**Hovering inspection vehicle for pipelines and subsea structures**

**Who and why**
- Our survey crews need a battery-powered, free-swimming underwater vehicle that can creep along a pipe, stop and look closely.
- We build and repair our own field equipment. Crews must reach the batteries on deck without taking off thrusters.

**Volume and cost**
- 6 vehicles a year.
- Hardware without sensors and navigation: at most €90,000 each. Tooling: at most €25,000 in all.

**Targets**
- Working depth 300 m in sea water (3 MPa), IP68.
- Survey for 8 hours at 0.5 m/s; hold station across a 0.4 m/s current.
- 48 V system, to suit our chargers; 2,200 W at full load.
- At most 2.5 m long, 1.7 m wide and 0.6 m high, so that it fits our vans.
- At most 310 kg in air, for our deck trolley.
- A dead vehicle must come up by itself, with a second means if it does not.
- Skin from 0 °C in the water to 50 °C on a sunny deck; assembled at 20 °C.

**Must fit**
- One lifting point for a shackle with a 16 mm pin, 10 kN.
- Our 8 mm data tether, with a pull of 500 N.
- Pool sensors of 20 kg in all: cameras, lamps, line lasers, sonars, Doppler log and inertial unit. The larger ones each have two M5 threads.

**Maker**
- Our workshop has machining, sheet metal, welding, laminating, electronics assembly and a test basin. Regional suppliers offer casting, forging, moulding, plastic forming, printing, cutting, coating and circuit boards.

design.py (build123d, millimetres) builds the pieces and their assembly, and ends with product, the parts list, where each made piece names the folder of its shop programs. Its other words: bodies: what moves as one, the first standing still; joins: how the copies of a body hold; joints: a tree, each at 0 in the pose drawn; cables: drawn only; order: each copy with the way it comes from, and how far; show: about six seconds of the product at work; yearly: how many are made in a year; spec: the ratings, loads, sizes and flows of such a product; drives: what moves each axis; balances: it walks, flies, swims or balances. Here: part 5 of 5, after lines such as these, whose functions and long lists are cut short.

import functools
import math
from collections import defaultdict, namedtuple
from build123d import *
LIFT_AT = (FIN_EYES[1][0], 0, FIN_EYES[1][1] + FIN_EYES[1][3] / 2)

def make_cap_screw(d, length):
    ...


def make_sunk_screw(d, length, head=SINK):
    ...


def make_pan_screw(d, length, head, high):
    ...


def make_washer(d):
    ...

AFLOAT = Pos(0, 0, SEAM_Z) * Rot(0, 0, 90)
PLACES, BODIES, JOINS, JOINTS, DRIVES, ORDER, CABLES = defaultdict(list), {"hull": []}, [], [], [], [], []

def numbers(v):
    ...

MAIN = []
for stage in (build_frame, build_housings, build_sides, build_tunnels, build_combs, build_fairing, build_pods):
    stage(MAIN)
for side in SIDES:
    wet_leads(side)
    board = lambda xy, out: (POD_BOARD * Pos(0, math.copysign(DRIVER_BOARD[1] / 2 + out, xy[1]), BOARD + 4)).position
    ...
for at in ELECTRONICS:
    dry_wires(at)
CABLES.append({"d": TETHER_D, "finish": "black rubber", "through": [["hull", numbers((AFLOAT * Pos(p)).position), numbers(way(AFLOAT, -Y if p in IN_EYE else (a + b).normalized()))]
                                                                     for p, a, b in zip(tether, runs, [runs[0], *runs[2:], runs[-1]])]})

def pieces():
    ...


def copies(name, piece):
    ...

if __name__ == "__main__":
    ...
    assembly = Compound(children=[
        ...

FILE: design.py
        *copies("Screw M5x90", make_cap_screw(5, 90)),  # Screw M5x90
        *copies("Screw M6x100", make_cap_screw(6, 100)),  # Screw M6x100
        *copies("Screw M6x16", make_cap_screw(6, 16)),  # Screw M6x16
        *copies("Screw M6x25", make_cap_screw(6, 25)),  # Screw M6x25
        *copies("Screw M8x20", make_cap_screw(8, 20)),  # Screw M8x20
        *copies("Sunk screw M4x10", make_sunk_screw(4, 10)),  # Sunk screw M4x10
        *copies("Sunk screw M5x16", make_sunk_screw(5, 16)),  # Sunk screw M5x16
        *copies("Sunk screw M5x20", make_sunk_screw(5, 20)),  # Sunk screw M5x20
        *copies("Sunk screw M6x16", make_sunk_screw(6, 16)),  # Sunk screw M6x16
        *copies("Sunk screw M6x25", make_sunk_screw(6, 25)),  # Sunk screw M6x25
        *copies("Tapping screw 3.5x13", make_pan_screw(3.5, 13, 6.6, 2.9)),  # Tapping screw 3.5x13
        *copies("Tapping screw 4.2x32", make_pan_screw(4.2, 32, 8, 3.5)),  # Tapping screw 4.2x32
        *copies("Washer M4", make_washer(4)),  # Washer M4
        *copies("Washer M5", make_washer(5)),  # Washer M5
        *copies("Washer M6", make_washer(6)),  # Washer M6
        *copies("Washer M8", make_washer(8)),  # Washer M8
    ])

# Supply: two packs, 39 to 54.6 V and 62 Ah each. Each feeds the power board through its own 40 A fuse and contactor, and a lead of 6 mm2 with contacts of 50 A.
#   The full 2200 W are 23 A a pack at 48 V and 28 A at 39 V. If one pack is flat or drops out, the computer cuts the thrust to keep the other under 30 A.
# On the board each pack passes its own switch and ideal diode, so that neither can feed the other. The switch brings the bus's 2 mF up with 0.4 A in a quarter of a second;
#   the contactors close onto no load. Nothing flows back into the packs: the drivers let the water slow the rotors, and brake only while the bus is under 57 V.
# The key has two poles, one for both packs' contactors and one for both switches. Without it every drive is dead, on charge too, and even if a contactor has welded.
# The starboard quarter's socket charges at 8 A, through a 10 A fuse and a diode for each pack and wires of 1.5 mm2, into the packs' own charge ports, which have no way to the bus.
#   Each port has a fuse and a blocking diode inside its pack, so these wires are dead unless the charger is on.
# Each battery lead also carries CAN, on which its pack reports charge, current, temperatures and its leak probe to the control computer.
# 48 V, 38 A with all thrusters at 60 N: six 15 A fused outputs. Four feed the drivers under the control tray (sway and heave leads: three phases and Hall lines);
#   two feed the drivers in the pods (pod leads: 48 V and CAN; 12.4 A at full speed), which also read the pods' leak probes. All six leads have contacts of 25 A.
#   Each driver bears 10 A in a phase, 20 A peak, and has a crystal for its CAN, which runs from the computer through two drivers to each pod.
# 48 V, 6 A, fused at 10 A: the link to the payload board. It also carries Ethernet. That board's outputs are off until the payload computer switches or dims them,
#   which it does only under water: four lamps, fused at 2 A, and two lasers, fused at 1 A.
# 24 V and 12 V, 200 W, one converter a housing, fused at 10 A (control) and 5 A (payload). A survey at 0.5 m/s takes about 500 W, and lasts ten hours.
#   24 V through the network switch: four cameras, imager, starboard side sounder. 24 V through the computers: the other sonars and sounders, log, inertial unit, modem.
#   12 V: computers and fans, and through the computers antenna, depth gauge and these two housings' leak probes.
# The tether carries Ethernet only. Beacon, strobe and weight release have their own cells. The release has its heartbeat from the payload computer, but is not armed in air
#   or at the surface, where the key is pulled; a vehicle that has gone dead floats up from 300 m in about 40 minutes, and drops its weight only if it has not.
product = {
    "name": "Hovering inspection AUV",
    "yearly": 6,
    "balances": True,  # it swims 0.7% light in sea water, its centre of buoyancy 25 mm above its centre of mass; ashore it hangs by its fin or lies in a cradle
    "pieces": pieces(),
    "bodies": BODIES,
    "joins": JOINS,
    "joints": JOINTS,
    "drives": DRIVES,
    "cables": CABLES,
    "order": ORDER + MAIN,
    "show": [{"move": {"fore heave": 1440, "aft heave": 1440}, "seconds": 1.5, "steady": True},
             {"light": True, "move": {"port surge": -1440, "starboard surge": -1440, "fore heave": 2160, "aft heave": 2160}, "seconds": 2, "steady": True},
             {"move": {"fore sway": 1440, "aft sway": -1440, "fore heave": 2880, "aft heave": 2880}, "seconds": 1.5, "steady": True},
             {"move": {"port surge": -2520, "starboard surge": -360, "fore sway": 2160, "aft sway": -720}, "seconds": 1.5, "steady": True}],
    "spec": {"size": [None, 2200, None], "grams": 275000, "volts": 48, "watts": 2200, "ip": 68,
             "loads": [{"on": "Lifting fin-1", "newtons": 10000, "way": [0, 0, 1], "at": numbers((AFLOAT * Pos(LIFT_AT)).position)},  # full of water, and twice that for a lift at sea
                       {"on": "Eye bolt-1", "newtons": 500, "way": [0, 1, 0]},
                       *({"on": f"Propeller-{n}", "newtons": 60, "way": [0, -1, 0]} for n in (1, 2))]},  # the sea's 3 MPa on the housings is not among them
}
